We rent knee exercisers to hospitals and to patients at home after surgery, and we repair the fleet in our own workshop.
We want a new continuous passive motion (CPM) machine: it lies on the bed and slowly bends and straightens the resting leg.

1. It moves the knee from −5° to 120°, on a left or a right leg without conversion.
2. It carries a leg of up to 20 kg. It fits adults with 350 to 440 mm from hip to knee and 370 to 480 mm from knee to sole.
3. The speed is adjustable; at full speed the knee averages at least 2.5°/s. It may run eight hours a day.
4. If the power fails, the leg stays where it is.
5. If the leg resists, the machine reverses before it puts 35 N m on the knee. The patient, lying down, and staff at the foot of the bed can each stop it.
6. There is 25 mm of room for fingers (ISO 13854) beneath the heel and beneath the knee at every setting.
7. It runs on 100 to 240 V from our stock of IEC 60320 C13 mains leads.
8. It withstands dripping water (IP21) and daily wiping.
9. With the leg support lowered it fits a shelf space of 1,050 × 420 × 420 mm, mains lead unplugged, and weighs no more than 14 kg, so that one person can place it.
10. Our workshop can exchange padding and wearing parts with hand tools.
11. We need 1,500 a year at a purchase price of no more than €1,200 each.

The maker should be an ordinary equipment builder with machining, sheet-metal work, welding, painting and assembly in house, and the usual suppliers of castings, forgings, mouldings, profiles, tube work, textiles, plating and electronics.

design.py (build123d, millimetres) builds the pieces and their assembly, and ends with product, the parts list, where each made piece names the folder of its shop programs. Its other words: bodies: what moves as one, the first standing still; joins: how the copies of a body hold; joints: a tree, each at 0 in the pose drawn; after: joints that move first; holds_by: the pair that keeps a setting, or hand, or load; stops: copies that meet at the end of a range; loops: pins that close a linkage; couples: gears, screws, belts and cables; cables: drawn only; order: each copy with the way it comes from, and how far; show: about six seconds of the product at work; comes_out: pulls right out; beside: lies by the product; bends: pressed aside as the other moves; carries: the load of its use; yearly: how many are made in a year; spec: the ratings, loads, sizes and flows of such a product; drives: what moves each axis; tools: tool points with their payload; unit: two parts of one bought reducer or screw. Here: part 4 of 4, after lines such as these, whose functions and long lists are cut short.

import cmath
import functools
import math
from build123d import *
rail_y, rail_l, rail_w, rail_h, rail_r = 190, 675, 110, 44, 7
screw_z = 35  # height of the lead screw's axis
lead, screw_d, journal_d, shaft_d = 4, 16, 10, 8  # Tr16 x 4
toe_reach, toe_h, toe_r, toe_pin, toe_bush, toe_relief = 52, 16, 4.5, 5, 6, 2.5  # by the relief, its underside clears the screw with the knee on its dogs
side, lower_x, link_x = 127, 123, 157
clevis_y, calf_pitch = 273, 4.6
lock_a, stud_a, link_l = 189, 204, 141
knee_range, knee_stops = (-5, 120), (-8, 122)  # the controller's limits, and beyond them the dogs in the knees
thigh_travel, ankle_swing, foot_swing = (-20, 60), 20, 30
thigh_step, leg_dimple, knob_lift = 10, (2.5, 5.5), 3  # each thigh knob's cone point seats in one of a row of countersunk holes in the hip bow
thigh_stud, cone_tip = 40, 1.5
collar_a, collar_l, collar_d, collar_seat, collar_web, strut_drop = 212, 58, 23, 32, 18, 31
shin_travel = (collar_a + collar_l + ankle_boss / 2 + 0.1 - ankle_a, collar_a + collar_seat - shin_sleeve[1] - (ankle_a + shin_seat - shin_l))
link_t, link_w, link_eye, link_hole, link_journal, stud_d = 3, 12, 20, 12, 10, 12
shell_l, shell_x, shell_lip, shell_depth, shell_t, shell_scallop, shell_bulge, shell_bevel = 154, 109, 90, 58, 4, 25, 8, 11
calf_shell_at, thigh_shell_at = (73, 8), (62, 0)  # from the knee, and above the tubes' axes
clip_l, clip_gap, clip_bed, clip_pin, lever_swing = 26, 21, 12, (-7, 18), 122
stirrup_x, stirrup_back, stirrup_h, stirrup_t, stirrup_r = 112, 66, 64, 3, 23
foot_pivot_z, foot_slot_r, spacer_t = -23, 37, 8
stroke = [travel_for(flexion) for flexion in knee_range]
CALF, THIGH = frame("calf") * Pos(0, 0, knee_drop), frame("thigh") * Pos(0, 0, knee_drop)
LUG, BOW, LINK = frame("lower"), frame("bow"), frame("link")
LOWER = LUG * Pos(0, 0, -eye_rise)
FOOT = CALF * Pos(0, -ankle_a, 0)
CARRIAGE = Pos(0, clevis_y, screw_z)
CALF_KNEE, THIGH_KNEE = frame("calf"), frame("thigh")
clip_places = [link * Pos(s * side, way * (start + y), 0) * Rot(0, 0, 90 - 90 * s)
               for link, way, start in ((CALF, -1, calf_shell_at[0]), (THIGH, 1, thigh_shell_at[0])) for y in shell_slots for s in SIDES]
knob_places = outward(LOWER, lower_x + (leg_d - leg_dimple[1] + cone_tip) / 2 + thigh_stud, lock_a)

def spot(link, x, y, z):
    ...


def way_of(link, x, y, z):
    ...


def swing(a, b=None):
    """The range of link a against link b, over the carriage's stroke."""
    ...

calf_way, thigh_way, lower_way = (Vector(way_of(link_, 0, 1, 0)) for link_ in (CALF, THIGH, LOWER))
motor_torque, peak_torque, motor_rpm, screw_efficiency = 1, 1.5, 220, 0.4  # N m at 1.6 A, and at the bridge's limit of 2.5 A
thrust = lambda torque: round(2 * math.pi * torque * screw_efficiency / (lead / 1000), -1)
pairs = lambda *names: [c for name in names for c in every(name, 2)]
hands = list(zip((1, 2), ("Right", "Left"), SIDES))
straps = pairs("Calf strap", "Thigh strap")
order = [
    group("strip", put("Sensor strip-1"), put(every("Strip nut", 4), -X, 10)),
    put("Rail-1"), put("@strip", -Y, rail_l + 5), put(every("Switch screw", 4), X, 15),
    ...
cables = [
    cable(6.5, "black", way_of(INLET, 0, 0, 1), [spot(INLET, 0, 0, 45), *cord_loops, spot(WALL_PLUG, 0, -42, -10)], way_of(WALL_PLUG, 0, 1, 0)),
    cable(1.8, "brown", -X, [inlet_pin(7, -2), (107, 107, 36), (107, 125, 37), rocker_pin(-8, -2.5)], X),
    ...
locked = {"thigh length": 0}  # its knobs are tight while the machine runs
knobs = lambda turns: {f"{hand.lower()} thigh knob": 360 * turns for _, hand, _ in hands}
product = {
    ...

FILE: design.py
    # The ranges of carriage and pivots are those of the thigh length as set; over all lengths the carriage uses the rail from reed to reed
    # The thigh's length is set in steps of thigh_step. It, the shin's length and the ankle are each locked by a right and a left knob; holds_by names the right one
    "joints": [
        {"name": "carriage", "type": "slide", "on": "base", "moves": "carriage", "at": [0, clevis_y, screw_z], "axis": [0, 1, 0], "range": [round(s, 2) for s in stroke], "after": locked},
        {"name": "screw", "type": "hinge", "on": "base", "moves": "screw", "at": [0, rail_y, screw_z], "axis": [0, 1, 0]},
        {"name": "clevis", "type": "hinge", "on": "carriage", "moves": "calf", "at": spot(CARRIAGE, 0, -toe_reach, toe_h), "axis": [1, 0, 0], "range": swing("calf"), "after": locked},
        {"name": "knee", "type": "hinge", "on": "calf", "moves": "thigh", "at": spot(CALF_KNEE, 0, 0, 0), "axis": [-1, 0, 0], "range": swing("calf", "thigh"), "after": locked},
        {"name": "hip", "type": "hinge", "on": "base", "moves": "hip bow", "at": spot(BOW, 0, 0, 0), "axis": [-1, 0, 0], "range": [-a for a in swing("bow")[::-1]], "after": locked},
        {"name": "thigh length", "type": "slide", "on": "hip bow", "moves": "lower link", "at": spot(LOWER, 0, lock_a, 0), "axis": list(-lower_way), "range": list(thigh_travel),
         "after": {"carriage": 150, **knobs(knob_lift)}, "holds_by": ["Thigh knob-1", "Hip bow-1"]},
        *[{"name": f"{hand.lower()} thigh knob", "type": "screw", "on": "lower link", "moves": f"{hand.lower()} thigh knob", "at": spot(knob_places[k - 1], 0, 0, 0), "axis": [s, 0, 0], "pitch": 1,
           "range": [0, 360 * thigh_stud], "comes_out": True} for k, hand, s in hands],
        *[{"name": f"{hand.lower()} link", "type": "hinge", "on": "thigh", "moves": f"{hand.lower()} link", "at": spot(THIGH, s * (link_x + link_t / 2), stud_a, 0), "axis": [1, 0, 0],
           "range": swing("link", "thigh"), "after": locked} for _, hand, s in hands],
        {"name": "shin length", "type": "slide", "on": "calf", "moves": "shin", "at": spot(CALF, 0, -collar_a - collar_l, 0), "axis": list(-calf_way), "range": list(shin_travel),
         "holds_by": ["Shin knob-1", "Shin tube-1"]},
        {"name": "ankle", "type": "hinge", "on": "shin", "moves": "stirrup", "at": spot(FOOT, 0, 0, 0), "axis": [1, 0, 0], "range": [-ankle_swing, ankle_swing], "holds_by": ["Ankle knob-1", "Ankle bracket-1"]},
        {"name": "foot turn", "type": "hinge", "on": "stirrup", "moves": "foot", "at": spot(FOOT, 0, -stirrup_back, foot_pivot_z), "axis": list(calf_way), "range": [-foot_swing, foot_swing],
         "holds_by": ["Knob washer-1", "Stirrup-1"]},
        *[{"name": f"buckle {k}", "type": "hinge", "on": "calf" if k <= 4 else "thigh", "moves": f"buckle {k}", "at": spot(place, clip_pin[0], 0, clip_pin[1]), "axis": way_of(place, 0, -1, 0),
           "range": [0, lever_swing], "holds_by": [f"Cam lever-{k}", straps[(k - 1) // 2]]} for k, place in enumerate(clip_places, 1)],
    ],
    "stops": [{"joint": "shin length", "at": shin_travel[0], "between": ["Ankle bracket-1", "Right collar-1"]}, {"joint": "shin length", "at": shin_travel[1], "between": ["Shin sleeve-1", "Right collar-1"]},
              {"joint": "thigh length", "at": thigh_travel[0], "between": ["Leg pin-1", "Lower tube-1"]},
              {"joint": "thigh length", "at": thigh_travel[1], "between": ["Leg pin-1", "Lower tube-1"]}],
    "loops": [{"between": ["lower link", "calf"], "at": spot(LUG, 0, 0, 0), "axis": [1, 0, 0]},  # two shoulder screws in line
              *[{"between": [f"{hand.lower()} link", "lower link"], "at": spot(LINK, s * (link_x + link_t / 2), 0, 0), "axis": [1, 0, 0]} for _, hand, s in hands]],
    "couples": [{"follows": "screw", "drive": "carriage", "ratio": -360 / lead, "between": ["Lead screw-1", "Lead nut-1"], "unit": True}],  # the screw drives the carriage
    # A leg of 20 kg asks most of the carriage with the knee straight and the thigh at its longest: 460 N, and 590 N with the pads' friction.
    "drives": [{"joint": "carriage", "by": ["Gearmotor-1", "Motor shaft-1"], "rated": thrust(motor_torque), "peak": thrust(peak_torque), "speed": round(motor_rpm * lead / 60, 1)}],
    "tools": [{"on": "Shell-1", "at": spot(CALF, 0, -calf_shell_at[0] - shell_l / 2, calf_shell_at[1] - shell_depth), "payload_kg": 20}],
    "bends": [*[[c, "Neck-1"] for c in pairs("Slot lip")], ["Forefoot strap-1", "Stirrup-1"]],
    "cables": cables,
    "order": order,
    "show": [{"move": {"carriage": 0, **locked, **knobs(knob_lift)}, "seconds": 0.4},
             {"move": {"carriage": 0, "thigh length": 2 * thigh_step, "shin length": 50, "ankle": -15, "foot turn": 22}, "seconds": 0.8},
             {"move": {"carriage": 0, "foot turn": 0, "ankle": 10, **locked}, "seconds": 0.6},
             {"move": {"carriage": 0, **locked, **knobs(0)}, "seconds": 0.4},
             {"move": {"carriage": stroke[1] - 2, **locked}, "seconds": 2},
             {"move": {"carriage": 0, **locked}, "seconds": 2},
             {"move": {"carriage": 0, "shin length": 0, "ankle": 0, **locked}, "seconds": 0.5}],
    "beside": ["Hand control-1", "Hand screen-1", "Hand stop key-1", "Hand plug-1"],
    "carries": [{"on": ["Shell-1", "Shell-2"], "newtons": 200}],
    "spec": {"size": [950, None, 370], "grams": 12000, "volts": 230, "watts": 65, "ip": 21,
             "work": [{"drive": "carriage", "by": "motor", "out": "knee", "travel": knee_range[1] - knee_range[0], "newtons": 30000, "rated": thrust(motor_torque)}]},
}
